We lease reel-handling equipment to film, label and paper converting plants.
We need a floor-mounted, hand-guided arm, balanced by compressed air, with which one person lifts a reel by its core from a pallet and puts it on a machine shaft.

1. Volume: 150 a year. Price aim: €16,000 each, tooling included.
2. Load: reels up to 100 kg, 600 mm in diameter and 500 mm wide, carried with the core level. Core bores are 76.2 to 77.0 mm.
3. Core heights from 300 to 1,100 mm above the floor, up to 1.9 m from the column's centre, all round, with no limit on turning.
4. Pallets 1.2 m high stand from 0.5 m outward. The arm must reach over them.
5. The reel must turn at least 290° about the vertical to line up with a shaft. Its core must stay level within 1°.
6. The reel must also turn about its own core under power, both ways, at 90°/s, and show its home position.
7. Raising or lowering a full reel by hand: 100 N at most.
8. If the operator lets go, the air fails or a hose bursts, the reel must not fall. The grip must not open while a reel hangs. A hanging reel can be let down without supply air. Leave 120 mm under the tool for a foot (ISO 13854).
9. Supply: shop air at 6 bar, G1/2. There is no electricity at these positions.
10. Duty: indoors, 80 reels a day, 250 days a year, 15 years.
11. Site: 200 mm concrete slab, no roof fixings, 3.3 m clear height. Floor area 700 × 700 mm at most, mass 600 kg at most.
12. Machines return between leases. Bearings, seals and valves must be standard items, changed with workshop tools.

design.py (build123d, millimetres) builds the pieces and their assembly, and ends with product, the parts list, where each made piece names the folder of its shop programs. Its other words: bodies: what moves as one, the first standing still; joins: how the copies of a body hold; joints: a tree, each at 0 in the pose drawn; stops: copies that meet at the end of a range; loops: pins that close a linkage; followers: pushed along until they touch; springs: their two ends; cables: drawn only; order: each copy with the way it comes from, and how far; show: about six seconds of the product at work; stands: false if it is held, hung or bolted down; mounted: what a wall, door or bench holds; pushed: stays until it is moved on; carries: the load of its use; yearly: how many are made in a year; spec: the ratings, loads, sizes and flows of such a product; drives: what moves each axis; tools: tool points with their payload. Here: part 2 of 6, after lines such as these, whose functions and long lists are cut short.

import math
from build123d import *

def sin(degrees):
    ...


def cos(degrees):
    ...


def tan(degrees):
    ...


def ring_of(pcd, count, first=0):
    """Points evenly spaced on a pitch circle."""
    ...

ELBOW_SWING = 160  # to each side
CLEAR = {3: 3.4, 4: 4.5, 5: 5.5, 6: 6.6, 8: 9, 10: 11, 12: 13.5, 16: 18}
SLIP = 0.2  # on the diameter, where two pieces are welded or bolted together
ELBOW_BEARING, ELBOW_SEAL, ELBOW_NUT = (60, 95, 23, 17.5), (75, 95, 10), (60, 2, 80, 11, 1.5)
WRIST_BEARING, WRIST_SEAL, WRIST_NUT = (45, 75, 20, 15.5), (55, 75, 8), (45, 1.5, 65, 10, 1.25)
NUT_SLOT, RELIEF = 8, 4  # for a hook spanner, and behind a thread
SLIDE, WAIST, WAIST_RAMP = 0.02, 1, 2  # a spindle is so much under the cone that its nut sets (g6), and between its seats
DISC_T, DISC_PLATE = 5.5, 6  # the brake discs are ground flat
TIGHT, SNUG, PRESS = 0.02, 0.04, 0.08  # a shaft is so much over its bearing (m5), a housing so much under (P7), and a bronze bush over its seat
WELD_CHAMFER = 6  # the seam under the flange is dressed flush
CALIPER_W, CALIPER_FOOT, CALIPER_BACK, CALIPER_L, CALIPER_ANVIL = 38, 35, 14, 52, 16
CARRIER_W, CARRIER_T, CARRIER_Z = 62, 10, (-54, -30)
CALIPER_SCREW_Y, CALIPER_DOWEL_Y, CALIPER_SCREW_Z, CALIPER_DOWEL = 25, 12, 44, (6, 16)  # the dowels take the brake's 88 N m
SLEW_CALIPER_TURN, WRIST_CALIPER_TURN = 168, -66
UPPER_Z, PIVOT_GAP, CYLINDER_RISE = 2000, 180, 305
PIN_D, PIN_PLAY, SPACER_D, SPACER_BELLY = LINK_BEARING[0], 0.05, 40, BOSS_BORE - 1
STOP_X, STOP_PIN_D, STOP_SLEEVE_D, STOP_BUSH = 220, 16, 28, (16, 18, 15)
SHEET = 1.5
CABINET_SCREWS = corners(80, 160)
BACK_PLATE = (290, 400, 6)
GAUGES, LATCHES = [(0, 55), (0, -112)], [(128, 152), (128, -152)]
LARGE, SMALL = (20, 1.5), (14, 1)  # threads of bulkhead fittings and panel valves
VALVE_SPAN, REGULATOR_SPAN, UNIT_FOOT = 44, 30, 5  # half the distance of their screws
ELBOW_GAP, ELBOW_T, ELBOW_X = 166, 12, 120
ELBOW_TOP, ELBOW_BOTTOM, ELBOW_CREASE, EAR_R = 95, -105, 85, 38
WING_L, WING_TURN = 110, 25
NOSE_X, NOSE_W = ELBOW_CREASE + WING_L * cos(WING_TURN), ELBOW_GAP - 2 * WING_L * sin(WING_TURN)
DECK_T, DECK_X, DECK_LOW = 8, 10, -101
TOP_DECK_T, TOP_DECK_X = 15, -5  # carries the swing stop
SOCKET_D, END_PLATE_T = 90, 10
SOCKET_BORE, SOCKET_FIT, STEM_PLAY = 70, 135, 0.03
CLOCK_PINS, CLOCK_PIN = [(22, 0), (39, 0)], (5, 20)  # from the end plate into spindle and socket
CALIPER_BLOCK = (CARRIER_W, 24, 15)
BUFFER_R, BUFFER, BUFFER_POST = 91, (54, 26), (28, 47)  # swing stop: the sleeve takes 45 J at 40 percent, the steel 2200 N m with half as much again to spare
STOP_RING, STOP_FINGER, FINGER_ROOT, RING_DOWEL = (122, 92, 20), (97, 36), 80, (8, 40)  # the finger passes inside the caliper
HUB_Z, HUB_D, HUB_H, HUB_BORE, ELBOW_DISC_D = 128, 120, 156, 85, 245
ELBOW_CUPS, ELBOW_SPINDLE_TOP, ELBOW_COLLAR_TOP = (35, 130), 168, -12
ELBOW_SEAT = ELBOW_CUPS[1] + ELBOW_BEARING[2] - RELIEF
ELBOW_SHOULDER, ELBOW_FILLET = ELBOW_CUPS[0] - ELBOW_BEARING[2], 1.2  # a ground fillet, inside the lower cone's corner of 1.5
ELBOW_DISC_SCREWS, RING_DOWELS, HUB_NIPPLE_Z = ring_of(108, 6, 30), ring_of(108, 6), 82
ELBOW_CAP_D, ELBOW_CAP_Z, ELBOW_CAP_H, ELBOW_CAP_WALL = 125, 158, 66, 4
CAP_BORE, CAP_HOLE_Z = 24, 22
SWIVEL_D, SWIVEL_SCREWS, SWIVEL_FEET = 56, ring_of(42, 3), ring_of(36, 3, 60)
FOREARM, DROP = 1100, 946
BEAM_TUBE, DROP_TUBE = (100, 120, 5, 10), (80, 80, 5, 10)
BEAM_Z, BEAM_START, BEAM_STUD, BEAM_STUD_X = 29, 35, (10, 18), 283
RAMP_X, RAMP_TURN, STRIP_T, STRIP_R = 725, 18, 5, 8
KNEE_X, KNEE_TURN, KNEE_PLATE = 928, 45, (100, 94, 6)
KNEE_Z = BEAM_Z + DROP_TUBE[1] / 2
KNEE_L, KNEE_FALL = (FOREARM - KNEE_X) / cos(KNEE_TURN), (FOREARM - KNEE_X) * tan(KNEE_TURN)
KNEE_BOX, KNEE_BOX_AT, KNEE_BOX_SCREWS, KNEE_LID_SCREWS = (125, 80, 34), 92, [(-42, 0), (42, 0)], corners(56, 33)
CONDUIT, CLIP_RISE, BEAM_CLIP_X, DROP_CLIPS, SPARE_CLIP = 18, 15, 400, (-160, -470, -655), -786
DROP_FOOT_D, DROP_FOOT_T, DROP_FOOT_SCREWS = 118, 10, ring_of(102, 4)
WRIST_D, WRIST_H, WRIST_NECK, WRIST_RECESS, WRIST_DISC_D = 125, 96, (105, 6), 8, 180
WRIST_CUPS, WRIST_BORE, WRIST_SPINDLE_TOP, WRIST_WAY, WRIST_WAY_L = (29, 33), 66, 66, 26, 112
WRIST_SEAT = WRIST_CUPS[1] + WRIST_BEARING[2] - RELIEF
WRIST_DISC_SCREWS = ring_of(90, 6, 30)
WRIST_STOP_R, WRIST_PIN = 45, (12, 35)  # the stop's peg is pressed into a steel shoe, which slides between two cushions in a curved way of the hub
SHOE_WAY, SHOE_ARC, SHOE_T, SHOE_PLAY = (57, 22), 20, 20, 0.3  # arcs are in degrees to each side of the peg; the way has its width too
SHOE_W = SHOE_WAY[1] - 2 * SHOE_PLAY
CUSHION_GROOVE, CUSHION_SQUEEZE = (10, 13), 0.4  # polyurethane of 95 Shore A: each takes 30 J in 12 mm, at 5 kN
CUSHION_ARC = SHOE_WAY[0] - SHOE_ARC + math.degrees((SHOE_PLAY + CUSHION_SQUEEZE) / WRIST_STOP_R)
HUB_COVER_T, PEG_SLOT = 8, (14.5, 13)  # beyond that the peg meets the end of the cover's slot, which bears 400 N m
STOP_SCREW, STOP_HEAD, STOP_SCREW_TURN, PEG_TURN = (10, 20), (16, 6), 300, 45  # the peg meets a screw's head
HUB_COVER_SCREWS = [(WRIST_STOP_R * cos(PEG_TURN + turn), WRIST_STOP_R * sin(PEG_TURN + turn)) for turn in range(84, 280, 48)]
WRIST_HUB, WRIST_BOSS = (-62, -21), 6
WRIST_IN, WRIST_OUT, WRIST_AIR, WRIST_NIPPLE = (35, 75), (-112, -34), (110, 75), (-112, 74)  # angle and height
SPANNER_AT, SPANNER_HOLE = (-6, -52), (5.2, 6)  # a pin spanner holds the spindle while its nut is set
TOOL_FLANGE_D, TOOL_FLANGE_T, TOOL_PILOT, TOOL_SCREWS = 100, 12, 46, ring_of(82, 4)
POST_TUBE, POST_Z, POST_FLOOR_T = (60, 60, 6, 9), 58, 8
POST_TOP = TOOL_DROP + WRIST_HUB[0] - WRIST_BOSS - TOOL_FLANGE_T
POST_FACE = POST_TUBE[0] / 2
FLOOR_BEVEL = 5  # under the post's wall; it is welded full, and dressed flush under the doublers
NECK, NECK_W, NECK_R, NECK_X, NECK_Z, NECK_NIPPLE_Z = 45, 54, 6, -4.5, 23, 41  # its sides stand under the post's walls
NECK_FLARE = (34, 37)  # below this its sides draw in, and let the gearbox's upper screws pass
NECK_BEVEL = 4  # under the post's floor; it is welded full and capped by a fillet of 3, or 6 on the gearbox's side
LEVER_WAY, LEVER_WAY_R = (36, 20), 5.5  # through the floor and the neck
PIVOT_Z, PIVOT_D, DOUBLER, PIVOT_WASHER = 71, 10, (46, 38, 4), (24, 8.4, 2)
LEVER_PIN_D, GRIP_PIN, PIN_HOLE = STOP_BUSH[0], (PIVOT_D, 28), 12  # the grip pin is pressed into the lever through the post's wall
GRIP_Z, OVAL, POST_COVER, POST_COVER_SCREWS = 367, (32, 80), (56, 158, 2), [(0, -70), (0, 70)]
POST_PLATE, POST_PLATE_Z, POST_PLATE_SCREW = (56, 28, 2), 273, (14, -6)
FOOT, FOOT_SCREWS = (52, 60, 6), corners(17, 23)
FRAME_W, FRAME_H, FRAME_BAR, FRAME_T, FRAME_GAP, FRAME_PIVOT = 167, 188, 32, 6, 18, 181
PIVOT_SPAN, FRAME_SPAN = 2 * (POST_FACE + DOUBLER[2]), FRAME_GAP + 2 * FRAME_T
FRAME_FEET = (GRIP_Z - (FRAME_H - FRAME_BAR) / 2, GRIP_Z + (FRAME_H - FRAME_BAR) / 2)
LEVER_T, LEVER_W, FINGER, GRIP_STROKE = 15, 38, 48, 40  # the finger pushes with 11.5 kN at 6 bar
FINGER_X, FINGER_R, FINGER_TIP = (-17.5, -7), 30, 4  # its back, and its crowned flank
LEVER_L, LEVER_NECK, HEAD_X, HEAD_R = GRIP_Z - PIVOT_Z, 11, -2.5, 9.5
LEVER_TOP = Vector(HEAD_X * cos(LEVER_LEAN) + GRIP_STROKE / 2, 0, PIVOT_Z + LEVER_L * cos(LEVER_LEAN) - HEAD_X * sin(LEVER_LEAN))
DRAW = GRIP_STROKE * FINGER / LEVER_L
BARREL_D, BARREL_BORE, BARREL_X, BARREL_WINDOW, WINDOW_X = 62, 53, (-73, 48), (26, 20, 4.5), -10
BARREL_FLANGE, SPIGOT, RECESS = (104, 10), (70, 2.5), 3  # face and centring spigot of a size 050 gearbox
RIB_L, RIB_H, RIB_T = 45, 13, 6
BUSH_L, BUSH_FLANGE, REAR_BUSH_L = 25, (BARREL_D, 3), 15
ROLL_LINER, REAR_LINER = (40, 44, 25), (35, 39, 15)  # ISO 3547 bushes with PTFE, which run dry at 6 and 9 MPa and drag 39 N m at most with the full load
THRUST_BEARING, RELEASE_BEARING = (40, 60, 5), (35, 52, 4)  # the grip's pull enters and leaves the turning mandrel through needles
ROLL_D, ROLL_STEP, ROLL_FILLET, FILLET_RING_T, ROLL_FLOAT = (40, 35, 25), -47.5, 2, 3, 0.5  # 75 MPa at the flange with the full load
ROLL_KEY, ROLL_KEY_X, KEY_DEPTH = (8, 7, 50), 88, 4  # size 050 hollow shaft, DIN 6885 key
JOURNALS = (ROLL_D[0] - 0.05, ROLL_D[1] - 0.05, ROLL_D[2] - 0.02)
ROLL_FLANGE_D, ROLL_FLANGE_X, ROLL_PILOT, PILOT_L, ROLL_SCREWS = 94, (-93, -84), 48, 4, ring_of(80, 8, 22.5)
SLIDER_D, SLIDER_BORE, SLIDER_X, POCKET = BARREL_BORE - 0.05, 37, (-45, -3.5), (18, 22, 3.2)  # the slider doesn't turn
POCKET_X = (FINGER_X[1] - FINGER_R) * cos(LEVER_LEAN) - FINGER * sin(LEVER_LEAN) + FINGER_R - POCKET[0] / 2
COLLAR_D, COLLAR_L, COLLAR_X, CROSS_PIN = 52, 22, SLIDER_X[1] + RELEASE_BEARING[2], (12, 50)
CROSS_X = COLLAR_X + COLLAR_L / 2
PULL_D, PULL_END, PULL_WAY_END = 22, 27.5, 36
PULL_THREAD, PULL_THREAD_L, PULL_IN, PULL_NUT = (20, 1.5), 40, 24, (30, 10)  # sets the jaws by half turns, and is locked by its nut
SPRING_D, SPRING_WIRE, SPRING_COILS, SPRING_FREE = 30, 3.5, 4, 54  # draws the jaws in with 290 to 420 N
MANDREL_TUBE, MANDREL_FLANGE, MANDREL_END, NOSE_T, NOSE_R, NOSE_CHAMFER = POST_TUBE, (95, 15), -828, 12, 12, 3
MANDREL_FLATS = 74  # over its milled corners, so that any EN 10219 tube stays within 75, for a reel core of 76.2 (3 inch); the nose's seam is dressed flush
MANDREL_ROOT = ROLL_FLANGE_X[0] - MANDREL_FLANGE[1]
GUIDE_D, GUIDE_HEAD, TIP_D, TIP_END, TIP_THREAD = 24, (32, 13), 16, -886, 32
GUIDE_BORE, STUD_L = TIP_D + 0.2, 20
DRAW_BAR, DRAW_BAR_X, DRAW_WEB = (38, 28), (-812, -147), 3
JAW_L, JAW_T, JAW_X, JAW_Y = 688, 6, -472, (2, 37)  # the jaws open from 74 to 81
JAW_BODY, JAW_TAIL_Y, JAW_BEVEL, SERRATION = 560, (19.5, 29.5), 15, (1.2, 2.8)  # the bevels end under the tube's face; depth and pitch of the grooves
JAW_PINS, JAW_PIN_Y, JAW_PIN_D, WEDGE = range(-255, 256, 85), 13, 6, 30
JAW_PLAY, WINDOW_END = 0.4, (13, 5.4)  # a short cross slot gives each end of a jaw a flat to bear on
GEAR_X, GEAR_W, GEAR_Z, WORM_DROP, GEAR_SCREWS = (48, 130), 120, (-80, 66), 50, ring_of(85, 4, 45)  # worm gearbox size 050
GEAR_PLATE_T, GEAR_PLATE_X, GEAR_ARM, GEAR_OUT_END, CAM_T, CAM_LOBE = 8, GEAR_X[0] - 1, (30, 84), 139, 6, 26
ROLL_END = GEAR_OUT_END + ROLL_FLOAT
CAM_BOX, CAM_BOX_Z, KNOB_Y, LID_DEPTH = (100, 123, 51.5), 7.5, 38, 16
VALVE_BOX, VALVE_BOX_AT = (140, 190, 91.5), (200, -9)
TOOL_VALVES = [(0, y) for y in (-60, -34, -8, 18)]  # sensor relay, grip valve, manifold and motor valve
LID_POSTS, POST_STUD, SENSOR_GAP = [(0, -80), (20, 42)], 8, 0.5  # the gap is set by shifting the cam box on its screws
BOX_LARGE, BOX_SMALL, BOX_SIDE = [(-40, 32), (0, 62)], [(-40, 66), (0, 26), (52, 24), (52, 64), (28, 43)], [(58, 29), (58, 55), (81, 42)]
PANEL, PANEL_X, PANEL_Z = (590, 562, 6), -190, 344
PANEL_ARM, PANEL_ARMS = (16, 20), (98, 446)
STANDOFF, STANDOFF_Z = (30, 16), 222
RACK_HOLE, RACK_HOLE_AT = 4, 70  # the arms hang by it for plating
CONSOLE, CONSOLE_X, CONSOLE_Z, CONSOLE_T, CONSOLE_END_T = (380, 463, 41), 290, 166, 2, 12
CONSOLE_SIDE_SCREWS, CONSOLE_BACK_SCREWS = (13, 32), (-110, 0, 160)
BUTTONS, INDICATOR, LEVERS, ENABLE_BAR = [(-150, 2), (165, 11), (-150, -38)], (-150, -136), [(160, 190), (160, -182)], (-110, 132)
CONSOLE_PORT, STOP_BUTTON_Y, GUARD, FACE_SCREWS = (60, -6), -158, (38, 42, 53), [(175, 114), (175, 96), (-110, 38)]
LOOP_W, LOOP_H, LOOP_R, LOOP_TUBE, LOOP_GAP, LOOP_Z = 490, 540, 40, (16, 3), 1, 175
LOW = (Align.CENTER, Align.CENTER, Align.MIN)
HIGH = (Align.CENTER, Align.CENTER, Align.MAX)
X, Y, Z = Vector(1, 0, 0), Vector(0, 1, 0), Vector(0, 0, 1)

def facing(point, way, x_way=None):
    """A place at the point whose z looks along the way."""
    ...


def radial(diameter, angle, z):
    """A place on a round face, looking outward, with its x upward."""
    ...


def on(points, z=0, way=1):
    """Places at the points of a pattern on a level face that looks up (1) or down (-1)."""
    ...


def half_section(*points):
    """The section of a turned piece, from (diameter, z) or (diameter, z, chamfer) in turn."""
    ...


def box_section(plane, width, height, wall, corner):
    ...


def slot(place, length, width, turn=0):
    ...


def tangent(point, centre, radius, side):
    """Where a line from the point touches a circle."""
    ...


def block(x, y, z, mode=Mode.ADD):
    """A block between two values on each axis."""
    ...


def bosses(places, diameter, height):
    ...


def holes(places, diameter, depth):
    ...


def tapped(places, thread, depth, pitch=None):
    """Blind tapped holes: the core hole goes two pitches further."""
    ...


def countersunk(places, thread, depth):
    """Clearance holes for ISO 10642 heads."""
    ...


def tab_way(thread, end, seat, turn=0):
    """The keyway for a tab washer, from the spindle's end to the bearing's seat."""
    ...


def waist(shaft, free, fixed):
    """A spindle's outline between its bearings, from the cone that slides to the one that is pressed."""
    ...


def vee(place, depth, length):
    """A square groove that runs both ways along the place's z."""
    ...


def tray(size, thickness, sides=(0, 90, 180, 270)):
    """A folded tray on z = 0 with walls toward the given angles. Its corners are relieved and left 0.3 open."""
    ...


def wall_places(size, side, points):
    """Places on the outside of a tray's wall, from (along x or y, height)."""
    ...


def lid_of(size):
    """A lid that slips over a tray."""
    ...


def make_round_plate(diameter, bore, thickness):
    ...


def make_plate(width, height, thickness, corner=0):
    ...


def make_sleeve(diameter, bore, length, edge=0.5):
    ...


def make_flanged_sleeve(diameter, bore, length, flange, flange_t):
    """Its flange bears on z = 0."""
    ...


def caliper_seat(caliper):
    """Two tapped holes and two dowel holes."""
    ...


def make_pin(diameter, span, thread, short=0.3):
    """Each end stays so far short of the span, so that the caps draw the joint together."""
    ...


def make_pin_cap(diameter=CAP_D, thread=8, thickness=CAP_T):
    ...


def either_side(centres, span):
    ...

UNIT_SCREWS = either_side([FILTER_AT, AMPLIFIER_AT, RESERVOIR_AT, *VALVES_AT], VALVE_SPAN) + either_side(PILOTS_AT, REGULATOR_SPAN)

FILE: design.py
def make_back_plate():
    with BuildPart() as plate:
        add(make_plate(*BACK_PLATE, 5))
        holes(on(CABINET_SCREWS, BACK_PLATE[2]), CLEAR[8], BACK_PLATE[2])
        holes(on(UNIT_SCREWS, BACK_PLATE[2]), 4, BACK_PLATE[2])
        holes(on(LATCHES, BACK_PLATE[2]), 6, BACK_PLATE[2])
    return plate.part


# Elbow bracket

ELBOW_H = ELBOW_TOP - ELBOW_BOTTOM
ELBOW_CALIPER = Pos(NOSE_X + DECK_T + CALIPER_BLOCK[2] + CALIPER_FOOT, 0, HUB_Z - DISC_T / 2)
CALIPER_SCREWS_Z = HUB_Z - DISC_T / 2 - CALIPER_SCREW_Z


def make_elbow_cheek():
    ear, heel = (0, -PIVOT_GAP), (ELBOW_CREASE, ELBOW_BOTTOM)
    with BuildPart() as cheek:
        with BuildSketch():
            Polygon((-EAR_R, ELBOW_TOP), (-EAR_R, -PIVOT_GAP), tangent(heel, ear, EAR_R, -1), heel, (ELBOW_CREASE, ELBOW_TOP), align=None)
            with Locations(ear):
                Circle(EAR_R)
        extrude(amount=ELBOW_T)
        holes(on([(0, 0), ear], ELBOW_T), PIN_D, ELBOW_T)
    return cheek.part


def make_wing():
    return make_plate(WING_L, ELBOW_H, ELBOW_T)


def make_elbow_nose():
    with BuildPart() as nose:
        block((-NOSE_W / 2, NOSE_W / 2), (ELBOW_BOTTOM, ELBOW_TOP), (0, DECK_T))
    return nose.part


def make_deck(thickness=DECK_T, back=DECK_X):
    half = [(back, ELBOW_GAP / 2), (ELBOW_CREASE, ELBOW_GAP / 2), (NOSE_X, NOSE_W / 2)]
    with BuildPart() as deck:
        with BuildSketch():
            Polygon(*[(x, -y) for x, y in half], *half[::-1], align=None)
        extrude(amount=thickness)
        holes([Pos(ELBOW_X, 0, thickness)], SOCKET_D + 2 * SLIP, thickness)
    return deck.part


def make_top_deck():
    """The buffer's post goes through it and is welded on both sides: flush in the countersink, and with a fillet below."""
    post = Pos(ELBOW_X - BUFFER_R, 0, TOP_DECK_T)
    with BuildPart() as deck:
        add(make_deck(TOP_DECK_T, TOP_DECK_X))
        with Locations(post):
            CounterSinkHole(BUFFER_POST[0] / 2, BUFFER_POST[0] / 2 + WELD_CHAMFER, counter_sink_angle=90)
    return deck.part


def make_buffer_post():
    with BuildPart() as post:
        Cylinder(BUFFER_POST[0] / 2, BUFFER_POST[1], align=HIGH)
    return post.part


def make_socket():
    top, raw = ELBOW_TOP - DECK_LOW, SOCKET_BORE - 2
    with BuildPart() as socket:
        revolve(half_section((raw, 0, 0.5), (SOCKET_D, 0, 1), (SOCKET_D, top, 1), (SOCKET_BORE, top, 1), (SOCKET_BORE, top - SOCKET_FIT), (raw, top - SOCKET_FIT)))
        holes(on(CLOCK_PINS[1:], 0, -1), CLOCK_PIN[0] + SLIP, CLOCK_PIN[1] - END_PLATE_T + 2)
    return socket.part


def make_elbow_spindle():
    """About the underside of the forearm's hub."""
    shaft, land, stem = ELBOW_BEARING[0], ELBOW_SEAL[0], SOCKET_BORE - STEM_PLAY
    foot, collar = DECK_LOW - HUB_Z + 0.5, ELBOW_TOP - HUB_Z
    shoulder, seat = ELBOW_SHOULDER, ELBOW_SEAT
    with BuildPart() as spindle:
        revolve(half_section((0, foot), (SOCKET_BORE - 4, foot, 1.5), (SOCKET_BORE - 4, collar - SOCKET_FIT + 2), (stem, collar - SOCKET_FIT + 2, 1), (stem, collar),
                             (SOCKET_D - 2, collar), (SOCKET_D - 2, ELBOW_COLLAR_TOP, 1), (land, ELBOW_COLLAR_TOP), (land, shoulder, 2),
                             (shaft + TIGHT, shoulder), *waist(shaft, *ELBOW_CUPS[::-1])[::-1], (shaft - SLIDE, seat, 0.5), (shaft - 3, seat), (shaft - 3, seat + RELIEF),
                             (shaft, seat + RELIEF), (shaft, ELBOW_SPINDLE_TOP, 1.5), (0, ELBOW_SPINDLE_TOP)))
        fillet(spindle.edges().filter_by(GeomType.CIRCLE).sort_by_distance((0, 0, shoulder))[0], ELBOW_FILLET)
        tapped([facing((0, 0, foot), -Z)], 12, 24)
        holes(on(CLOCK_PINS[:1], foot, -1), CLOCK_PIN[0] + SLIP, CLOCK_PIN[1] - END_PLATE_T + 2)
        tapped(on(SWIVEL_FEET, ELBOW_SPINDLE_TOP), 5, 11)
        tab_way(shaft, ELBOW_SPINDLE_TOP, seat)
    return spindle.part


def make_end_plate():
    with BuildPart() as plate:
        add(make_pin_cap(SOCKET_D - 2, 12, END_PLATE_T))
        holes(on(CLOCK_PINS, END_PLATE_T), CLOCK_PIN[0] - TIGHT, END_PLATE_T)
    return plate.part


def make_caliper_block():
    with BuildPart() as spacer:
        add(make_plate(*CALIPER_BLOCK))
        for y, diameter in ((CALIPER_SCREW_Y, 6), (CALIPER_DOWEL_Y, CALIPER_DOWEL[0] - TIGHT)):
            holes(on(either_side([(0, 0)], y), CALIPER_BLOCK[2]), diameter, CALIPER_BLOCK[2])
    return spacer.part


def make_elbow_cap():
    inside, roof = ELBOW_CAP_D - 2 * ELBOW_CAP_WALL, ELBOW_CAP_H - ELBOW_CAP_WALL
    with BuildPart() as cap:
        revolve(half_section((inside, 0, 0.5), (ELBOW_CAP_D, 0, 0.5), (ELBOW_CAP_D, ELBOW_CAP_H, 1.5), (CAP_BORE, ELBOW_CAP_H), (CAP_BORE, roof), (inside, roof)))
        countersunk(on(SWIVEL_SCREWS, ELBOW_CAP_H), 4, ELBOW_CAP_WALL)
        holes([radial(ELBOW_CAP_D, 180, CAP_HOLE_Z)], LARGE[0], 2 * ELBOW_CAP_WALL)
    return cap.part


# Forearm

MITRE = KNEE_TURN / 2
BEAM_TOP, STRIP_Z = BEAM_Z + BEAM_TUBE[1], BEAM_Z + DROP_TUBE[1] - STRIP_T
RAMP_END = RAMP_X + (BEAM_TOP - STRIP_Z) / tan(RAMP_TURN)
STRIP_RAMP, STRIP_FLAT = (RAMP_END - RAMP_X) / cos(RAMP_TURN) - STRIP_T / tan(RAMP_TURN), KNEE_X + (STRIP_Z - KNEE_Z) * tan(MITRE) - RAMP_END
DROP_END = WRIST_H - WRIST_RECESS + DROP_FOOT_T - DROP


def make_hub():
    seat, (low, high) = ELBOW_BEARING[1] - SNUG, ELBOW_CUPS
    with BuildPart() as hub:
        revolve(half_section((seat, 0, 1), (HUB_D, 0, 0.5), (HUB_D, HUB_H, 1), (seat, HUB_H, 1), (seat, high), (HUB_BORE, high), (HUB_BORE, low), (seat, low)))
        tapped(on(ELBOW_DISC_SCREWS, 0, -1), 6, 12)
        holes(on(RING_DOWELS, 0, -1), RING_DOWEL[0] - TIGHT, RING_DOWEL[1] - STOP_RING[2] - DISC_T + 2)
        holes([radial(HUB_D, 120, HUB_NIPPLE_Z)], 6, (HUB_D - HUB_BORE) / 2 + 1)
    return hub.part


def make_beam():
    """Its front is cut down to the height of the knee, and closed by the strip."""
    with BuildPart() as beam:
        extrude(box_section(Plane((BEAM_START, 0, BEAM_Z + BEAM_TUBE[1] / 2), Y, X), *BEAM_TUBE), FOREARM)
        split(bisect_by=Plane((KNEE_X, 0, KNEE_Z), z_dir=(cos(MITRE), 0, -sin(MITRE))), keep=Keep.BOTTOM)
        with BuildSketch(Plane.XZ) as step:
            Polygon((RAMP_X, BEAM_TOP), (RAMP_END, STRIP_Z), (FOREARM, STRIP_Z), (FOREARM, BEAM_TOP), align=None)
            fillet(step.vertices().group_by(Axis.Y)[0].sort_by(Axis.X)[0], STRIP_R + STRIP_T)
        extrude(amount=BEAM_TUBE[0], both=True, mode=Mode.SUBTRACT)
        holes([Pos(0, 0, HUB_H)], HUB_D + SLIP, HUB_H)
        holes([Pos(BEAM_CLIP_X, 0, BEAM_TOP)], 5, BEAM_TUBE[2])
    return beam.part


def make_beam_strip():
    """About the foot of the ramp."""
    start, up = Vector(-cos(RAMP_TURN), sin(RAMP_TURN)) * STRIP_RAMP, Vector(sin(RAMP_TURN), cos(RAMP_TURN)) * STRIP_T
    crease = Vector(STRIP_T * tan(RAMP_TURN / 2), STRIP_T)
    with BuildPart() as strip:
        with BuildSketch(Plane.XZ) as side:
            Polygon(*[(p.X, p.Y) for p in (start, Vector(0, 0), Vector(STRIP_FLAT, 0), Vector(STRIP_FLAT, STRIP_T), crease, start + up)], align=None)
            fillet(side.vertices().sort_by_distance((0, 0, 0))[0], STRIP_R + STRIP_T)
            fillet(side.vertices().sort_by_distance(crease)[0], STRIP_R)
        extrude(amount=BEAM_TUBE[0] / 2, both=True)
    return strip.part


def make_beam_stud():
    with BuildPart() as stud:
        Cylinder(BEAM_STUD[0] / 2, BEAM_STUD[1], align=HIGH)
    return stud.part


def make_knee_plate():
    with BuildPart() as plate:
        add(make_plate(*KNEE_PLATE, 8))
        Hole(30 / 2)  # vents the drop
    return plate.part


def make_knee():
    """Along x from the upper corner of the centre line."""
    with BuildPart() as knee:
        extrude(box_section(Plane.YZ.offset(-DROP_TUBE[1]), *DROP_TUBE), KNEE_L + 2 * DROP_TUBE[1])
        split(bisect_by=Plane((KNEE_PLATE[2] / cos(MITRE), 0, 0), z_dir=(cos(MITRE), 0, sin(MITRE))), keep=Keep.TOP)
        split(bisect_by=Plane((KNEE_L, 0, 0), z_dir=(cos(MITRE), 0, -sin(MITRE))), keep=Keep.BOTTOM)
        holes(on([(KNEE_BOX_AT + x, y) for x, y in KNEE_BOX_SCREWS], DROP_TUBE[1] / 2), 5, DROP_TUBE[2])
    return knee.part


def make_drop():
    with BuildPart() as drop:
        extrude(box_section(Plane.XY.offset(DROP_END), *DROP_TUBE), DROP)
        split(bisect_by=Plane((0, 0, KNEE_Z - KNEE_FALL), z_dir=(-sin(MITRE), 0, cos(MITRE))), keep=Keep.BOTTOM)
        holes([facing((DROP_TUBE[0] / 2, 0, z), X) for z in (*DROP_CLIPS, SPARE_CLIP)], 5, DROP_TUBE[2])
    return drop.part


def make_drop_foot():
    with BuildPart() as foot:
        add(make_round_plate(DROP_FOOT_D, 40, DROP_FOOT_T))
        holes(on(DROP_FOOT_SCREWS, DROP_FOOT_T), CLEAR[8], DROP_FOOT_T)
    return foot.part


def make_elbow_disc():
    with BuildPart() as disc:
        add(make_round_plate(ELBOW_DISC_D, ELBOW_SEAL[0] + 4, DISC_T))
        holes(on(ELBOW_DISC_SCREWS, DISC_T), CLEAR[6], DISC_T)
        holes(on(RING_DOWELS, DISC_T), RING_DOWEL[0] + TIGHT, DISC_T)
    return disc.part


def make_stop_ring():
    """Its dowels fit ring, disc and hub, which are reamed in one jig. Each flank of its finger cradles the buffer."""
    (outside, bore, thickness), root = STOP_RING, (FINGER_ROOT, 0)
    with BuildPart() as ring:
        with BuildSketch():
            Rectangle(*STOP_FINGER, align=(Align.MIN, Align.CENTER))
            Circle(STOP_FINGER[0], mode=Mode.INTERSECT)
            Circle(outside / 2)
            Polygon(tangent(root, (0, 0), outside / 2, -1), root, tangent(root, (0, 0), outside / 2, 1), align=None)
            with Locations(*[(-BUFFER_R * cos(ELBOW_SWING), way * BUFFER_R * sin(ELBOW_SWING)) for way in (-1, 1)]):
                Circle(BUFFER[0] / 2, mode=Mode.SUBTRACT)
            Circle(bore / 2, mode=Mode.SUBTRACT)
        extrude(amount=thickness)
        countersunk(on(ELBOW_DISC_SCREWS, 0, -1), 6, thickness)
        holes(on(RING_DOWELS, thickness), RING_DOWEL[0] + TIGHT, thickness)
    return ring.part


# Wrist

WRIST_CALIPER = Rot(0, 0, WRIST_CALIPER_TURN) * Pos(WRIST_DISC_D / 2, 0, -DISC_T / 2)
STOP_SCREW_AT = ring_of(2 * WRIST_STOP_R, 1, STOP_SCREW_TURN)
SHOE_FLOOR = Rot(0, 0, PEG_TURN) * Pos(0, 0, WRIST_HUB[1] - SHOE_T - SHOE_PLAY)


def arc_slot(place, arc, width):
    """A slot on the circle of the wrist's stop, so many degrees to each side of the place's x."""
    with BuildLine() as middle:
        CenterArc((0, 0), WRIST_STOP_R, -arc, 2 * arc)
    with BuildSketch(Plane(place)) as section:
        SlotArc(middle.edge(), width)
    return section.sketch


def caliper_flat(span):
    with Locations(Rot(0, 0, WRIST_CALIPER_TURN)):
        block((WRIST_DISC_D / 2 - CALIPER_FOOT, WRIST_D), (-CARRIER_W, CARRIER_W), span, Mode.SUBTRACT)


def arc_bar(width, span, arc, mode=Mode.ADD):
    """A curved bar on the circle of the wrist's stop, anticlockwise from x."""
    inside, outside, (low, high) = 2 * WRIST_STOP_R - width, 2 * WRIST_STOP_R + width, span
    revolve(half_section((inside, low), (outside, low), (outside, high), (inside, high)), revolution_arc=arc, mode=mode)


def make_wrist_housing():
    seat, (low, high), (neck, neck_h), floor = WRIST_BEARING[1] - SNUG, WRIST_CUPS, WRIST_NECK, WRIST_H - WRIST_RECESS
    with BuildPart() as housing:
        revolve(half_section((seat, 0, 1), (neck, 0, 0.5), (neck, neck_h), (WRIST_D, neck_h, 1), (WRIST_D, WRIST_H, 0.5), (DROP_FOOT_D + 2 * SLIP, WRIST_H, 0.5),
                             (DROP_FOOT_D + 2 * SLIP, floor), (seat, floor, 1), (seat, high), (WRIST_BORE, high), (WRIST_BORE, low), (seat, low)))
        tapped(on(DROP_FOOT_SCREWS, floor), 8, 13)
        tapped(on(WRIST_DISC_SCREWS, 0, -1), 6, 12)
        tapped(on(STOP_SCREW_AT, 0, -1), STOP_SCREW[0], STOP_SCREW[1] - 3)
        holes([radial(WRIST_D, *WRIST_IN)], LARGE[0], (WRIST_D - seat) / 2 + 2)
        holes([radial(WRIST_D, *WRIST_AIR)], SMALL[0], (WRIST_D - seat) / 2 + 2)
        holes([radial(WRIST_D, *WRIST_NIPPLE)], 6, (WRIST_D - seat) / 2 + 1)
    return housing.part


def make_wrist_disc():
    with BuildPart() as disc:
        add(make_round_plate(WRIST_DISC_D, WRIST_SEAL[0] + 4, DISC_T))
        holes(on(STOP_SCREW_AT, DISC_T), CLEAR[STOP_SCREW[0]], DISC_T)
        countersunk(on(WRIST_DISC_SCREWS, 0, -1), 6, DISC_T)
    return disc.part


def make_wrist_spindle():
    shaft, land, (low, high) = WRIST_BEARING[0], WRIST_SEAL[0], WRIST_HUB
    shoulder, between, seat, face = WRIST_CUPS[0] - WRIST_BEARING[2], sum(WRIST_CUPS) / 2, WRIST_SEAT, low - WRIST_BOSS
    with BuildPart() as spindle:
        revolve(half_section((0, face - 4), (TOOL_PILOT - 0.1, face - 4, 1), (TOOL_PILOT - 0.1, face), (TOOL_FLANGE_D - 4, face, 0.5), (TOOL_FLANGE_D - 4, low), (WRIST_D, low, 1),
                             (WRIST_D, high, 1), (land, high), (land, shoulder, 1), (shaft + TIGHT, shoulder), (shaft + TIGHT, between), (shaft - SLIDE, between),
                             (shaft - SLIDE, seat, 0.5), (shaft - 3, seat), (shaft - 3, seat + RELIEF),
                             (shaft, seat + RELIEF), (shaft, WRIST_SPINDLE_TOP, 1.2), (WRIST_WAY, WRIST_SPINDLE_TOP, 1.5), (WRIST_WAY, WRIST_SPINDLE_TOP - WRIST_WAY_L), (0, WRIST_SPINDLE_TOP - WRIST_WAY_L)))
        caliper_flat(WRIST_HUB)
        caliper_seat(WRIST_CALIPER)
        tapped(on(TOOL_SCREWS, face, -1), 8, 15)
        extrude(arc_slot(SHOE_FLOOR, *SHOE_WAY), SHOE_T + SHOE_PLAY, mode=Mode.SUBTRACT)
        tapped(on(HUB_COVER_SCREWS, high), 6, 14)
        holes([radial(WRIST_D, *SPANNER_AT)], *SPANNER_HOLE)
        holes([radial(WRIST_D, *WRIST_OUT)], LARGE[0], 14)
        holes([radial(WRIST_D, *WRIST_OUT)], LARGE[0] - LARGE[1], WRIST_D / 2)
        tab_way(shaft, WRIST_SPINDLE_TOP, seat, WRIST_CALIPER_TURN)
    return spindle.part


def make_stop_shoe():
    with BuildPart() as shoe:
        arc_bar(SHOE_W, (0, SHOE_T), 2 * SHOE_ARC)
        holes(on(ring_of(2 * WRIST_STOP_R, 1, SHOE_ARC), SHOE_T), WRIST_PIN[0] - TIGHT, SHOE_T)
    return shoe.part


def make_wrist_cushion():
    """Squeezed between the shoe and the round end of its way; it swells into its groove."""
    width, depth = CUSHION_GROOVE
    with BuildPart() as cushion:
        arc_bar(SHOE_W, (0, SHOE_T), CUSHION_ARC)
        bosses(on(ring_of(2 * WRIST_STOP_R, 1, CUSHION_ARC)), SHOE_W, SHOE_T)
        arc_bar(width, (SHOE_T - depth, SHOE_T), 360, Mode.SUBTRACT)
    return cushion.part


def make_hub_cover():
    """Shuts in the shoe and its cushions; the peg stands up through its slot."""
    with BuildPart() as cover:
        add(make_round_plate(WRIST_D, WRIST_SEAL[0] + 1, HUB_COVER_T))
        caliper_flat((0, HUB_COVER_T))
        extrude(arc_slot(Rot(0, 0, PEG_TURN), *PEG_SLOT), HUB_COVER_T, mode=Mode.SUBTRACT)
        countersunk(on(HUB_COVER_SCREWS, HUB_COVER_T), 6, HUB_COVER_T)
    return cover.part


# Tool post

FRONT_FEET = [facing((POST_FACE, 0, z), X) for z in (*FRAME_FEET, STANDOFF_Z)]
BACK_FEET = [facing((-POST_FACE, 0, z), -X) for z in PANEL_ARMS]
COVER_PLACE, PLATE_PLACE = [facing((0, -POST_FACE, z), -Y) for z in (GRIP_Z, POST_PLATE_Z)]


def make_post():
    wall = POST_TUBE[2]
    with BuildPart() as post:
        extrude(box_section(Plane.XY.offset(POST_Z), *POST_TUBE), POST_TOP - POST_Z)
        extrude(slot(facing((0, 0, GRIP_Z), X, Z), OVAL[1], OVAL[0]), POST_FACE, both=True, mode=Mode.SUBTRACT)  # the rear opening clears the lever's head
        holes([facing((LEVER_TOP.X, POST_FACE, LEVER_TOP.Z), Y)], PIN_HOLE, 2 * POST_FACE)
        holes([COVER_PLACE * place for place in on(POST_COVER_SCREWS)] + [PLATE_PLACE * Pos(*POST_PLATE_SCREW)], 4, wall)
        holes([foot * place for foot in FRONT_FEET + BACK_FEET for place in on(FOOT_SCREWS)], 6, wall)
        holes([facing((0, POST_FACE, PIVOT_Z), Y)], LEVER_PIN_D, 2 * POST_FACE)
    return post.part


def make_post_flange():
    with BuildPart() as flange:
        add(make_round_plate(TOOL_FLANGE_D, TOOL_PILOT, TOOL_FLANGE_T))
        holes(on(TOOL_SCREWS, TOOL_FLANGE_T), CLEAR[8], TOOL_FLANGE_T)
    return flange.part


def make_post_floor():
    with BuildPart() as floor:
        add(make_plate(*POST_TUBE[:2], POST_FLOOR_T, POST_TUBE[3]))
        chamfer(floor.faces().sort_by(Axis.Z)[-1].outer_wire().edges(), FLOOR_BEVEL)
        with BuildSketch():
            with Locations((NECK_X, 0)):
                RectangleRounded(*LEVER_WAY, 2)
        extrude(amount=POST_FLOOR_T, mode=Mode.SUBTRACT)
    return floor.part


NECK_NIPPLE = facing((0, NECK_W / 2, NECK_NIPPLE_Z), Y)  # greases the finger and its pocket in the slider


def make_neck():
    with BuildPart() as neck:
        with BuildSketch(Plane.XY.offset(NECK_Z)):
            RectangleRounded(NECK, NECK_W, NECK_R)
            RectangleRounded(*LEVER_WAY, LEVER_WAY_R, mode=Mode.SUBTRACT)
        extrude(amount=POST_Z - POST_FLOOR_T - NECK_Z)
        chamfer(neck.faces().sort_by(Axis.Z)[-1].outer_wire().edges(), NECK_BEVEL)
        low, high = NECK_FLARE
        half = [(NECK / 2, 0), (NECK / 2, low), (NECK_W - NECK / 2, 2 * high - low), (NECK_W - NECK / 2, POST_Z)]
        with BuildSketch(Plane.YZ.offset(-NECK)):
            Polygon(*half, *[(-y, z) for y, z in half[::-1]], align=None)
        extrude(amount=2 * NECK, mode=Mode.INTERSECT)
        holes([facing((NECK / 2, 0, 0), X)], BARREL_D + SLIP, NECK)
        holes([NECK_NIPPLE], 6, NECK_W / 2)
    return neck.part


def make_doubler():
    with BuildPart() as doubler:
        add(make_plate(*DOUBLER, 3))
        Hole(LEVER_PIN_D / 2)
    return doubler.part


def make_barrel():
    """Along z; its window for the lever looks toward y. Bore, recess and face are cut in one clamping, so the gearbox is true to the bushes."""
    (front, back), (flange, thickness) = BARREL_X, BARREL_FLANGE
    with BuildPart() as barrel:
        revolve(half_section((BARREL_BORE, front, 0.8), (BARREL_D, front, 0.5), (BARREL_D, back - thickness), (flange, back - thickness), (flange, back),
                             (SPIGOT[0], back, 0.5), (SPIGOT[0], back - RECESS), (BARREL_BORE, back - RECESS, 0.5)))
        with BuildSketch(Plane(facing((0, 0, WINDOW_X), Y, Z))):
            RectangleRounded(*BARREL_WINDOW)
        extrude(amount=BARREL_D, mode=Mode.SUBTRACT)
        holes(on(GEAR_SCREWS, back), CLEAR[8], thickness)
    return barrel.part


def make_rib():
    return make_plate(RIB_L, RIB_H, RIB_T)


TOOL_VALVE_SCREWS = either_side(TOOL_VALVES, VALVE_SPAN)


def make_gear_plate():
    """Reaches from the barrel's flange to the valve box, clear of the gearbox."""
    (y, z), half = VALVE_BOX_AT, VALVE_BOX[0] / 2 - 12
    with BuildPart() as plate:
        with BuildSketch():
            with Locations((GEAR_ARM[0], 0)):
                Rectangle(y - GEAR_ARM[0], GEAR_ARM[1], align=(Align.MIN, Align.CENTER))
            Circle((BARREL_FLANGE[0] + SLIP) / 2, mode=Mode.SUBTRACT)
            with Locations((y, z - 14)):
                RectangleRounded(2 * half, VALVE_BOX[1] - 36, 8)
        extrude(amount=GEAR_PLATE_T)
        with Locations((y, z)):
            holes(on(TOOL_VALVE_SCREWS, GEAR_PLATE_T), 4, GEAR_PLATE_T)
            holes(on(LID_POSTS, GEAR_PLATE_T), 6, GEAR_PLATE_T)
    return plate.part


def make_post_cover():
    with BuildPart() as cover:
        add(make_plate(*POST_COVER, 2))
        holes(on(POST_COVER_SCREWS, POST_COVER[2]), CLEAR[4], POST_COVER[2])
    return cover.part


def make_post_plate():
    with BuildPart() as plate:
        add(make_plate(*POST_PLATE, 2))
        holes(on([POST_PLATE_SCREW], POST_PLATE[2]), CLEAR[4], POST_PLATE[2])
    return plate.part


def make_lever():
    """About its pivot. The finger's crowned flank pushes the slider; the arm tapers to swing inside the post."""
    (back, flank), root, half, neck = FINGER_X, FINGER_TIP - FINGER, LEVER_W / 2, LEVER_L - OVAL[1] / 2
    crown = flank - FINGER_R + math.sqrt(FINGER_R ** 2 - FINGER_TIP ** 2)
    with BuildPart() as lever:
        with BuildSketch():
            with Locations((flank - FINGER_R, -FINGER)):
                Circle(FINGER_R)
            with Locations((back, -FINGER)):
                Rectangle(LEVER_W, 2 * FINGER_TIP, align=(Align.MIN, Align.CENTER), mode=Mode.INTERSECT)
            Polygon((back, root), (crown, root), (10, -12), (half, 0), (half, 20), (LEVER_NECK / 2, neck), (HEAD_X + HEAD_R, LEVER_L), (HEAD_X - HEAD_R, LEVER_L),
                    (-LEVER_NECK / 2, neck), (-half, 20), (-half, 0), (back, -12), align=None)
            with Locations((HEAD_X, LEVER_L)):
                Circle(HEAD_R)
        extrude(amount=LEVER_T)
        holes([Pos(0, 0, LEVER_T)], STOP_BUSH[1], LEVER_T)
        holes([Pos(HEAD_X, LEVER_L, LEVER_T)], GRIP_PIN[0] - TIGHT, LEVER_T)
    return lever.part

def make_lever_pin():
    return make_pin(LEVER_PIN_D, PIVOT_SPAN, 8)


def make_foot():
    with BuildPart() as foot:
        add(make_plate(*FOOT, 4))
        holes(on(FOOT_SCREWS, FOOT[2]), CLEAR[6], FOOT[2])
    return foot.part


def make_frame_plate():
    """The C that carries the grip cylinder; its legs end on x = 0."""
    pivot = FRAME_PIVOT - POST_FACE - FOOT[2]
    with BuildPart() as plate:
        with BuildSketch() as outline:
            Rectangle(FRAME_W, FRAME_H, align=(Align.MIN, Align.CENTER))
            fillet(outline.vertices().group_by(Axis.X)[-1], 14)
            Rectangle(pivot - 15, FRAME_H - 2 * FRAME_BAR, align=(Align.MIN, Align.CENTER), mode=Mode.SUBTRACT)
            fillet([v for v in outline.vertices() if abs(v.X - pivot + 15) < 0.1], 3)
        extrude(amount=FRAME_T)
        holes([Pos(pivot, 0, FRAME_T)], PIVOT_D, FRAME_T)
    return plate.part


def make_bar(width, height, length):
    with BuildPart() as bar:
        Box(width, height, length, align=LOW)
        holes([radial(width, 0, RACK_HOLE_AT)], RACK_HOLE, width)
    return bar.part


CONSOLE_BACK = CONSOLE_X - CONSOLE[2] - CONSOLE_T
STANDOFF_L, PANEL_ARM_L = CONSOLE_BACK - POST_FACE - 2 * FOOT[2], -PANEL_X - POST_FACE - 2 * FOOT[2]


def make_standoff():
    return make_bar(*STANDOFF, STANDOFF_L)


def make_panel_arm():
    return make_bar(*PANEL_ARM, PANEL_ARM_L)


PANEL_SCREWS = [(x, y + z - PANEL_Z) for z in PANEL_ARMS for x, y in FOOT_SCREWS]


def make_panel():
    with BuildPart() as panel:
        add(make_plate(*PANEL, 3))
        countersunk(on(PANEL_SCREWS, 0, -1), 6, PANEL[2])
    return panel.part


# Mandrel. Its turned pieces and tubes lie along z, which becomes the tool's x.

JAW_LIFT = DRAW * tan(WEDGE)
# Milled slots: middle, length and width
KEY_SEAT = (ROLL_KEY_X, ROLL_KEY[2], ROLL_KEY[0] - TIGHT)
CROSS_SLOT = (CROSS_X + DRAW / 2, CROSS_PIN[0] + DRAW + 1, CROSS_PIN[0] + 0.4)
JAW_GROOVE, JAW_WINDOW = (JAW_X - DRAW / 2, JAW_BODY + DRAW + 8, JAW_T + JAW_PLAY), (JAW_X, JAW_L, JAW_T + JAW_PLAY)
WINDOW_ENDS = [JAW_X + way * (JAW_L + JAW_PLAY - WINDOW_END[1]) / 2 for way in (-1, 1)]
WEDGE_SLOTS = [((x + DRAW / 2, JAW_PIN_Y - JAW_LIFT / 2), DRAW / cos(WEDGE) + JAW_PIN_D + 2 * JAW_PLAY, JAW_PIN_D + JAW_PLAY) for x in JAW_PINS]
JAW_PIN_PLACES = [(way * JAW_PIN_Y, JAW_X + x) for x in JAW_PINS for way in (-1, 1)]
SERRATIONS = [(JAW_T + way * SERRATION[1]) / 2 for way in (-1, 1)]
PULL_START, SPRING_X = DRAW_BAR_X[1] - PULL_IN, (DRAW_BAR_X[1] + PULL_NUT[1], ROLL_FLANGE_X[0] - PILOT_L)
ROLL_CORNERS = [(JOURNALS[0], ROLL_FLANGE_X[1]), (JOURNALS[1], ROLL_STEP)]  # are filleted


def make_roll_spindle():
    (front, back), step, end, way = ROLL_FLANGE_X, GEAR_X[0] - ROLL_FLOAT, ROLL_END, PULL_D + SLIP
    with BuildPart() as spindle:
        revolve(half_section((way, front - PILOT_L, 0.5), (ROLL_PILOT - 0.05, front - PILOT_L, 0.8), (ROLL_PILOT - 0.05, front), (ROLL_FLANGE_D, front, 0.5), (ROLL_FLANGE_D, back, 0.5),
                             ROLL_CORNERS[0], (JOURNALS[0], ROLL_STEP, 0.3), ROLL_CORNERS[1], (JOURNALS[1], step, 0.8), (JOURNALS[2], step), (JOURNALS[2], end, 1),
                             (0, end), (0, PULL_WAY_END), (way, PULL_WAY_END)))
        fillet([edge for edge in spindle.edges().filter_by(GeomType.CIRCLE) if any(math.dist(corner, (2 * edge.radius, edge.arc_center.Z)) < 0.01 for corner in ROLL_CORNERS)], ROLL_FILLET)
        tapped([Pos(0, 0, end)], 8, 17)
        holes(on(ROLL_SCREWS, back), CLEAR[8], back - front)
        extrude(slot(radial(0, 0, CROSS_SLOT[0]), *CROSS_SLOT[1:]), ROLL_D[1], both=True, mode=Mode.SUBTRACT)
        extrude(slot(radial(ROLL_D[2], 0, KEY_SEAT[0]), *KEY_SEAT[1:]), -KEY_DEPTH, mode=Mode.SUBTRACT)
    return spindle.part


def make_fillet_ring():
    """Seats the thrust bearing clear of the spindle's fillet."""
    bore, outside = ROLL_D[0] + SLIP / 2, THRUST_BEARING[1]
    with BuildPart() as ring:
        revolve(half_section((bore, 0, ROLL_FILLET), (outside, 0), (outside, FILLET_RING_T), (bore, FILLET_RING_T)))
    return ring.part


def make_roll_bush():
    """Carries a liner; its bore closes by the press."""
    return make_flanged_sleeve(BARREL_BORE + SNUG, ROLL_LINER[1] + TIGHT, BUSH_L, *BUSH_FLANGE)


def make_rear_bush():
    return make_sleeve(BARREL_BORE + SNUG, REAR_LINER[1] + TIGHT, REAR_BUSH_L)


def make_slider():
    """Runs in the barrel, clear of the spindle. The finger stands in its pocket, and keeps it from turning."""
    front, back = SLIDER_X
    with BuildPart() as slider:
        revolve(half_section((SLIDER_BORE, front, 0.5), (SLIDER_D, front, 0.5), (SLIDER_D, back, 0.5), (SLIDER_BORE, back, 0.5)))
        with BuildSketch(Plane(facing((0, 0, POCKET_X), Y, Z))):
            RectangleRounded(*POCKET)
        extrude(amount=SLIDER_D, mode=Mode.SUBTRACT)
    return slider.part


def make_collar():
    with BuildPart() as collar:
        add(make_sleeve(COLLAR_D, ROLL_D[1], COLLAR_L))
        holes([facing((COLLAR_D / 2, 0, COLLAR_L / 2), X)], CROSS_PIN[0] - TIGHT, COLLAR_D)
    return collar.part


def make_pull_rod():
    (thread, pitch), relief = PULL_THREAD, PULL_START + PULL_THREAD_L
    root = thread - 1.5 * pitch - 0.05
    with BuildPart() as rod:
        revolve(half_section((0, PULL_START), (thread, PULL_START, 1.2), (thread, relief), (root, relief), (root, relief + RELIEF), (PULL_D, relief + RELIEF), (PULL_D, PULL_END, 1), (0, PULL_END)))
        holes([facing((PULL_D / 2, 0, CROSS_X), X)], CROSS_PIN[0] + PIN_PLAY, PULL_D)
    return rod.part


def make_return_spring():
    return make_round_plate(SPRING_D, SPRING_D - 2 * SPRING_WIRE, SPRING_X[1] - SPRING_X[0])


def make_tip_stud():
    shoulder = DRAW_BAR_X[0]
    with BuildPart() as stud:
        revolve(half_section((0, TIP_END), (TIP_D, TIP_END, 1.4), (TIP_D, shoulder), (9.4, shoulder), (9.4, shoulder + RELIEF), (12, shoulder + RELIEF), (12, shoulder + STUD_L, 1.2), (0, shoulder + STUD_L)))
    return stud.part


def make_draw_bar():
    (width, height), (tip, root) = DRAW_BAR, DRAW_BAR_X
    with BuildPart() as bar:
        block((-width / 2, width / 2), (-height / 2, height / 2), DRAW_BAR_X)
        for turn in (0, 180):
            extrude(slot(radial(DRAW_WEB, turn, JAW_GROOVE[0]), *JAW_GROOVE[1:]), width, mode=Mode.SUBTRACT)
        holes([facing((x, height / 2, z), Y) for x, z in JAW_PIN_PLACES], JAW_PIN_D - TIGHT, height)
        tapped([Pos(0, 0, root)], PULL_THREAD[0], PULL_IN + 4, PULL_THREAD[1])
        tapped([facing((0, 0, tip), -Z)], 12, STUD_L + 3)
    return bar.part


def make_jaw():
    """Its tails reach past the draw bar's groove to the ends of the tube's slot."""
    (inner, outer), (heel, toe) = JAW_Y, JAW_TAIL_Y
    half = [(JAW_BODY / 2, inner), (JAW_BODY / 2, heel), (JAW_L / 2, heel), (JAW_L / 2, toe), (JAW_L / 2 - (outer - toe) / tan(JAW_BEVEL), outer)]
    with BuildPart() as jaw:
        with BuildSketch():
            Polygon(*half, *[(-x, y) for x, y in half[::-1]], align=None)
        extrude(amount=JAW_T)
        for middle, length, width in WEDGE_SLOTS:
            extrude(slot(Pos(middle), length, width, -WEDGE), JAW_T, mode=Mode.SUBTRACT)
        for z in SERRATIONS:
            vee(facing((0, outer, z), X), SERRATION[0], JAW_L)
    return jaw.part


def make_mandrel_tube():
    with BuildPart() as tube:
        extrude(box_section(Plane.XY.offset(MANDREL_END), *MANDREL_TUBE), MANDREL_ROOT - MANDREL_END)
        with Locations(Pos(0, 0, MANDREL_END) * Rot(0, 0, 45)):
            Box(MANDREL_FLATS, MANDREL_FLATS, MANDREL_ROOT - MANDREL_END, align=LOW, mode=Mode.INTERSECT)
        extrude(slot(radial(0, 0, JAW_WINDOW[0]), *JAW_WINDOW[1:]), MANDREL_TUBE[0], both=True, mode=Mode.SUBTRACT)
        for z in WINDOW_ENDS:
            extrude(slot(radial(0, 0, z), *WINDOW_END, 90), MANDREL_TUBE[0], both=True, mode=Mode.SUBTRACT)
        holes([facing((x, -MANDREL_TUBE[1] / 2, z), -Y) for x, z in JAW_PIN_PLACES], JAW_PIN_D + 2, MANDREL_TUBE[2])  # the pins go in, are greased and are pulled through these
    return tube.part


def make_mandrel_flange():
    side, thickness = MANDREL_FLANGE
    with BuildPart() as flange:
        add(make_plate(side, side, thickness, 4))
        Hole(ROLL_PILOT / 2 + SLIP)
        holes(on(ROLL_SCREWS, thickness), 8, thickness)
    return flange.part


def make_mandrel_nose():
    with BuildPart() as nose:
        add(make_plate(*MANDREL_TUBE[:2], NOSE_T, NOSE_R))
        chamfer(nose.faces().sort_by(Axis.Z)[0].edges(), NOSE_CHAMFER)
        Hole(GUIDE_D / 2)
    return nose.part


def make_guide_bush():
    return make_flanged_sleeve(GUIDE_D + PRESS, GUIDE_BORE, NOSE_T, *GUIDE_HEAD)


def make_home_cam():
    """Keeps the spindle from sliding out; its lobe passes the gap sensor once a turn."""
    with BuildPart() as cam:
        with BuildSketch():
            Circle(18)
            Rectangle(14, 2 * CAM_LOBE, align=(Align.CENTER, Align.MIN))
            Circle(CAM_LOBE, mode=Mode.INTERSECT)
        extrude(amount=CAM_T)
        countersunk([Pos(0, 0, CAM_T)], 8, CAM_T)
    return cam.part


CAM_BOX_SCREWS = [(x, y - CAM_BOX_Z) for x, y in GEAR_SCREWS]
SENSOR_PLACE = wall_places(CAM_BOX, 90, [(0, ROLL_END - GEAR_X[1] + CAM_T - 1.5)])
BOX_LARGE_PLACES = wall_places(VALVE_BOX, 90, BOX_LARGE)
BOX_SMALL_PLACES = wall_places(VALVE_BOX, 90, BOX_SMALL) + wall_places(VALVE_BOX, 180, BOX_SIDE)


def make_cam_box():
    with BuildPart() as box:
        tray(CAM_BOX, SHEET)
        holes([Pos(0, -CAM_BOX_Z, SHEET)], 44, SHEET)
        holes(on(CAM_BOX_SCREWS, SHEET), CLEAR[8], SHEET)
        holes([Pos(KNOB_Y, -CAM_BOX_Z, SHEET)], CLEAR[6], SHEET)
        holes(SENSOR_PLACE, SMALL[0] + 0.5, SHEET)
    return box.part


def make_cam_lid():
    with BuildPart() as lid:
        tray(lid_of(CAM_BOX), SHEET)
        holes([Pos(KNOB_Y, CAM_BOX_Z, SHEET)], CLEAR[6], SHEET)
    return lid.part


def make_valve_box():
    with BuildPart() as box:
        tray(VALVE_BOX, SHEET)
        holes(on(TOOL_VALVE_SCREWS, SHEET), CLEAR[4], SHEET)
        holes(on(LID_POSTS, SHEET), CLEAR[6], SHEET)
        holes(BOX_LARGE_PLACES, LARGE[0] + 0.5, SHEET)
        holes(BOX_SMALL_PLACES, SMALL[0] + 0.5, SHEET)
    return box.part


def make_valve_lid():
    with BuildPart() as lid:
        tray(lid_of(VALVE_BOX), SHEET)
        holes(on([(x, -y) for x, y in LID_POSTS], SHEET), CLEAR[6], SHEET)
    return lid.part


# Handle

HANDLE_SCREWS = [(x, y + STANDOFF_Z - CONSOLE_Z) for x, y in FOOT_SCREWS]
CONSOLE_ENDS = (CONSOLE[1] - CONSOLE_END_T) / 2
CONSOLE_INSIDE = (CONSOLE[0] - 2 * CONSOLE_T, CONSOLE[2] - CONSOLE_T)
PANEL_VALVES = [*BUTTONS, INDICATOR, *LEVERS, ENABLE_BAR]


def make_console():
    """A channel with its face on z = 0; it is fitted turned over about x."""
    with BuildPart() as console:
        tray(CONSOLE, CONSOLE_T, (0, 180))
        holes(on([(x, -y) for x, y in PANEL_VALVES], CONSOLE_T), LARGE[0] + 0.5, CONSOLE_T)
        holes(on([(x, -y) for x, y in HANDLE_SCREWS], CONSOLE_T), CLEAR[6], CONSOLE_T)
        holes(on([(x, -y) for x, y in FACE_SCREWS], CONSOLE_T), CLEAR[4], CONSOLE_T)
        for side in (0, 180):
            holes(wall_places(CONSOLE, side, [(way * CONSOLE_ENDS, z) for way in (-1, 1) for z in CONSOLE_SIDE_SCREWS]), CLEAR[4], CONSOLE_T)
    return console.part


def make_console_foot():
    """An end of the console; its edge on y = 0 meets the back."""
    width, depth = CONSOLE_INSIDE
    with BuildPart() as end:
        block((-width / 2, width / 2), (0, depth), (0, CONSOLE_END_T))
        chamfer(end.edges().filter_by(Axis.Z).group_by(Axis.Y)[-1], CONSOLE_T)
        tapped([facing((way * width / 2, CONSOLE[2] - z, CONSOLE_END_T / 2), X * way) for way in (-1, 1) for z in CONSOLE_SIDE_SCREWS], 4, 10)
        tapped([facing((x, 0, CONSOLE_END_T / 2), -Y) for x in CONSOLE_BACK_SCREWS], 4, 10)
    return end.part


def make_console_head():
    with BuildPart() as end:
        add(make_console_foot())
        holes([Pos(STOP_BUTTON_Y, CONSOLE_INSIDE[1] / 2, CONSOLE_END_T)], LARGE[0], CONSOLE_END_T)
    return end.part


def make_console_back():
    with BuildPart() as back:
        add(make_plate(*CONSOLE[:2], CONSOLE_T, 2))
        holes(on([(x, way * CONSOLE_ENDS) for way in (-1, 1) for x in CONSOLE_BACK_SCREWS], CONSOLE_T), CLEAR[4], CONSOLE_T)
        holes(on(HANDLE_SCREWS, CONSOLE_T), CLEAR[6], CONSOLE_T)
        holes(on([CONSOLE_PORT], CONSOLE_T), LARGE[0] + 0.5, CONSOLE_T)
    return back.part


def make_handle_block():
    with BuildPart() as spacer:
        Box(FOOT[0] - 2, FOOT[1], CONSOLE_INSIDE[1], align=LOW)
        holes(on(FOOT_SCREWS, CONSOLE_INSIDE[1]), 6, CONSOLE_INSIDE[1])
    return spacer.part


def make_guard():
    with BuildPart() as guard:
        tray(GUARD, CONSOLE_T, (90,))
        holes([Pos(0, -3, CONSOLE_T)], LARGE[0] + 0.5, CONSOLE_T)
    return guard.part


def make_loop():
    """One bent tube, whose ends meet under the spine."""
    x, y = LOOP_W / 2, LOOP_H / 2
    with BuildPart() as loop:
        with BuildLine() as path:
            FilletPolyline((LOOP_GAP / 2, -y), (x, -y), (x, y), (-x, y), (-x, -y), (-LOOP_GAP / 2, -y), radius=LOOP_R)
        with BuildSketch(Plane((LOOP_GAP / 2, -y, 0), Y, X)):
            Circle(LOOP_TUBE[0] / 2)
            Circle(LOOP_TUBE[0] / 2 - LOOP_TUBE[1], mode=Mode.SUBTRACT)
        sweep(path=path.line)
    return loop.part
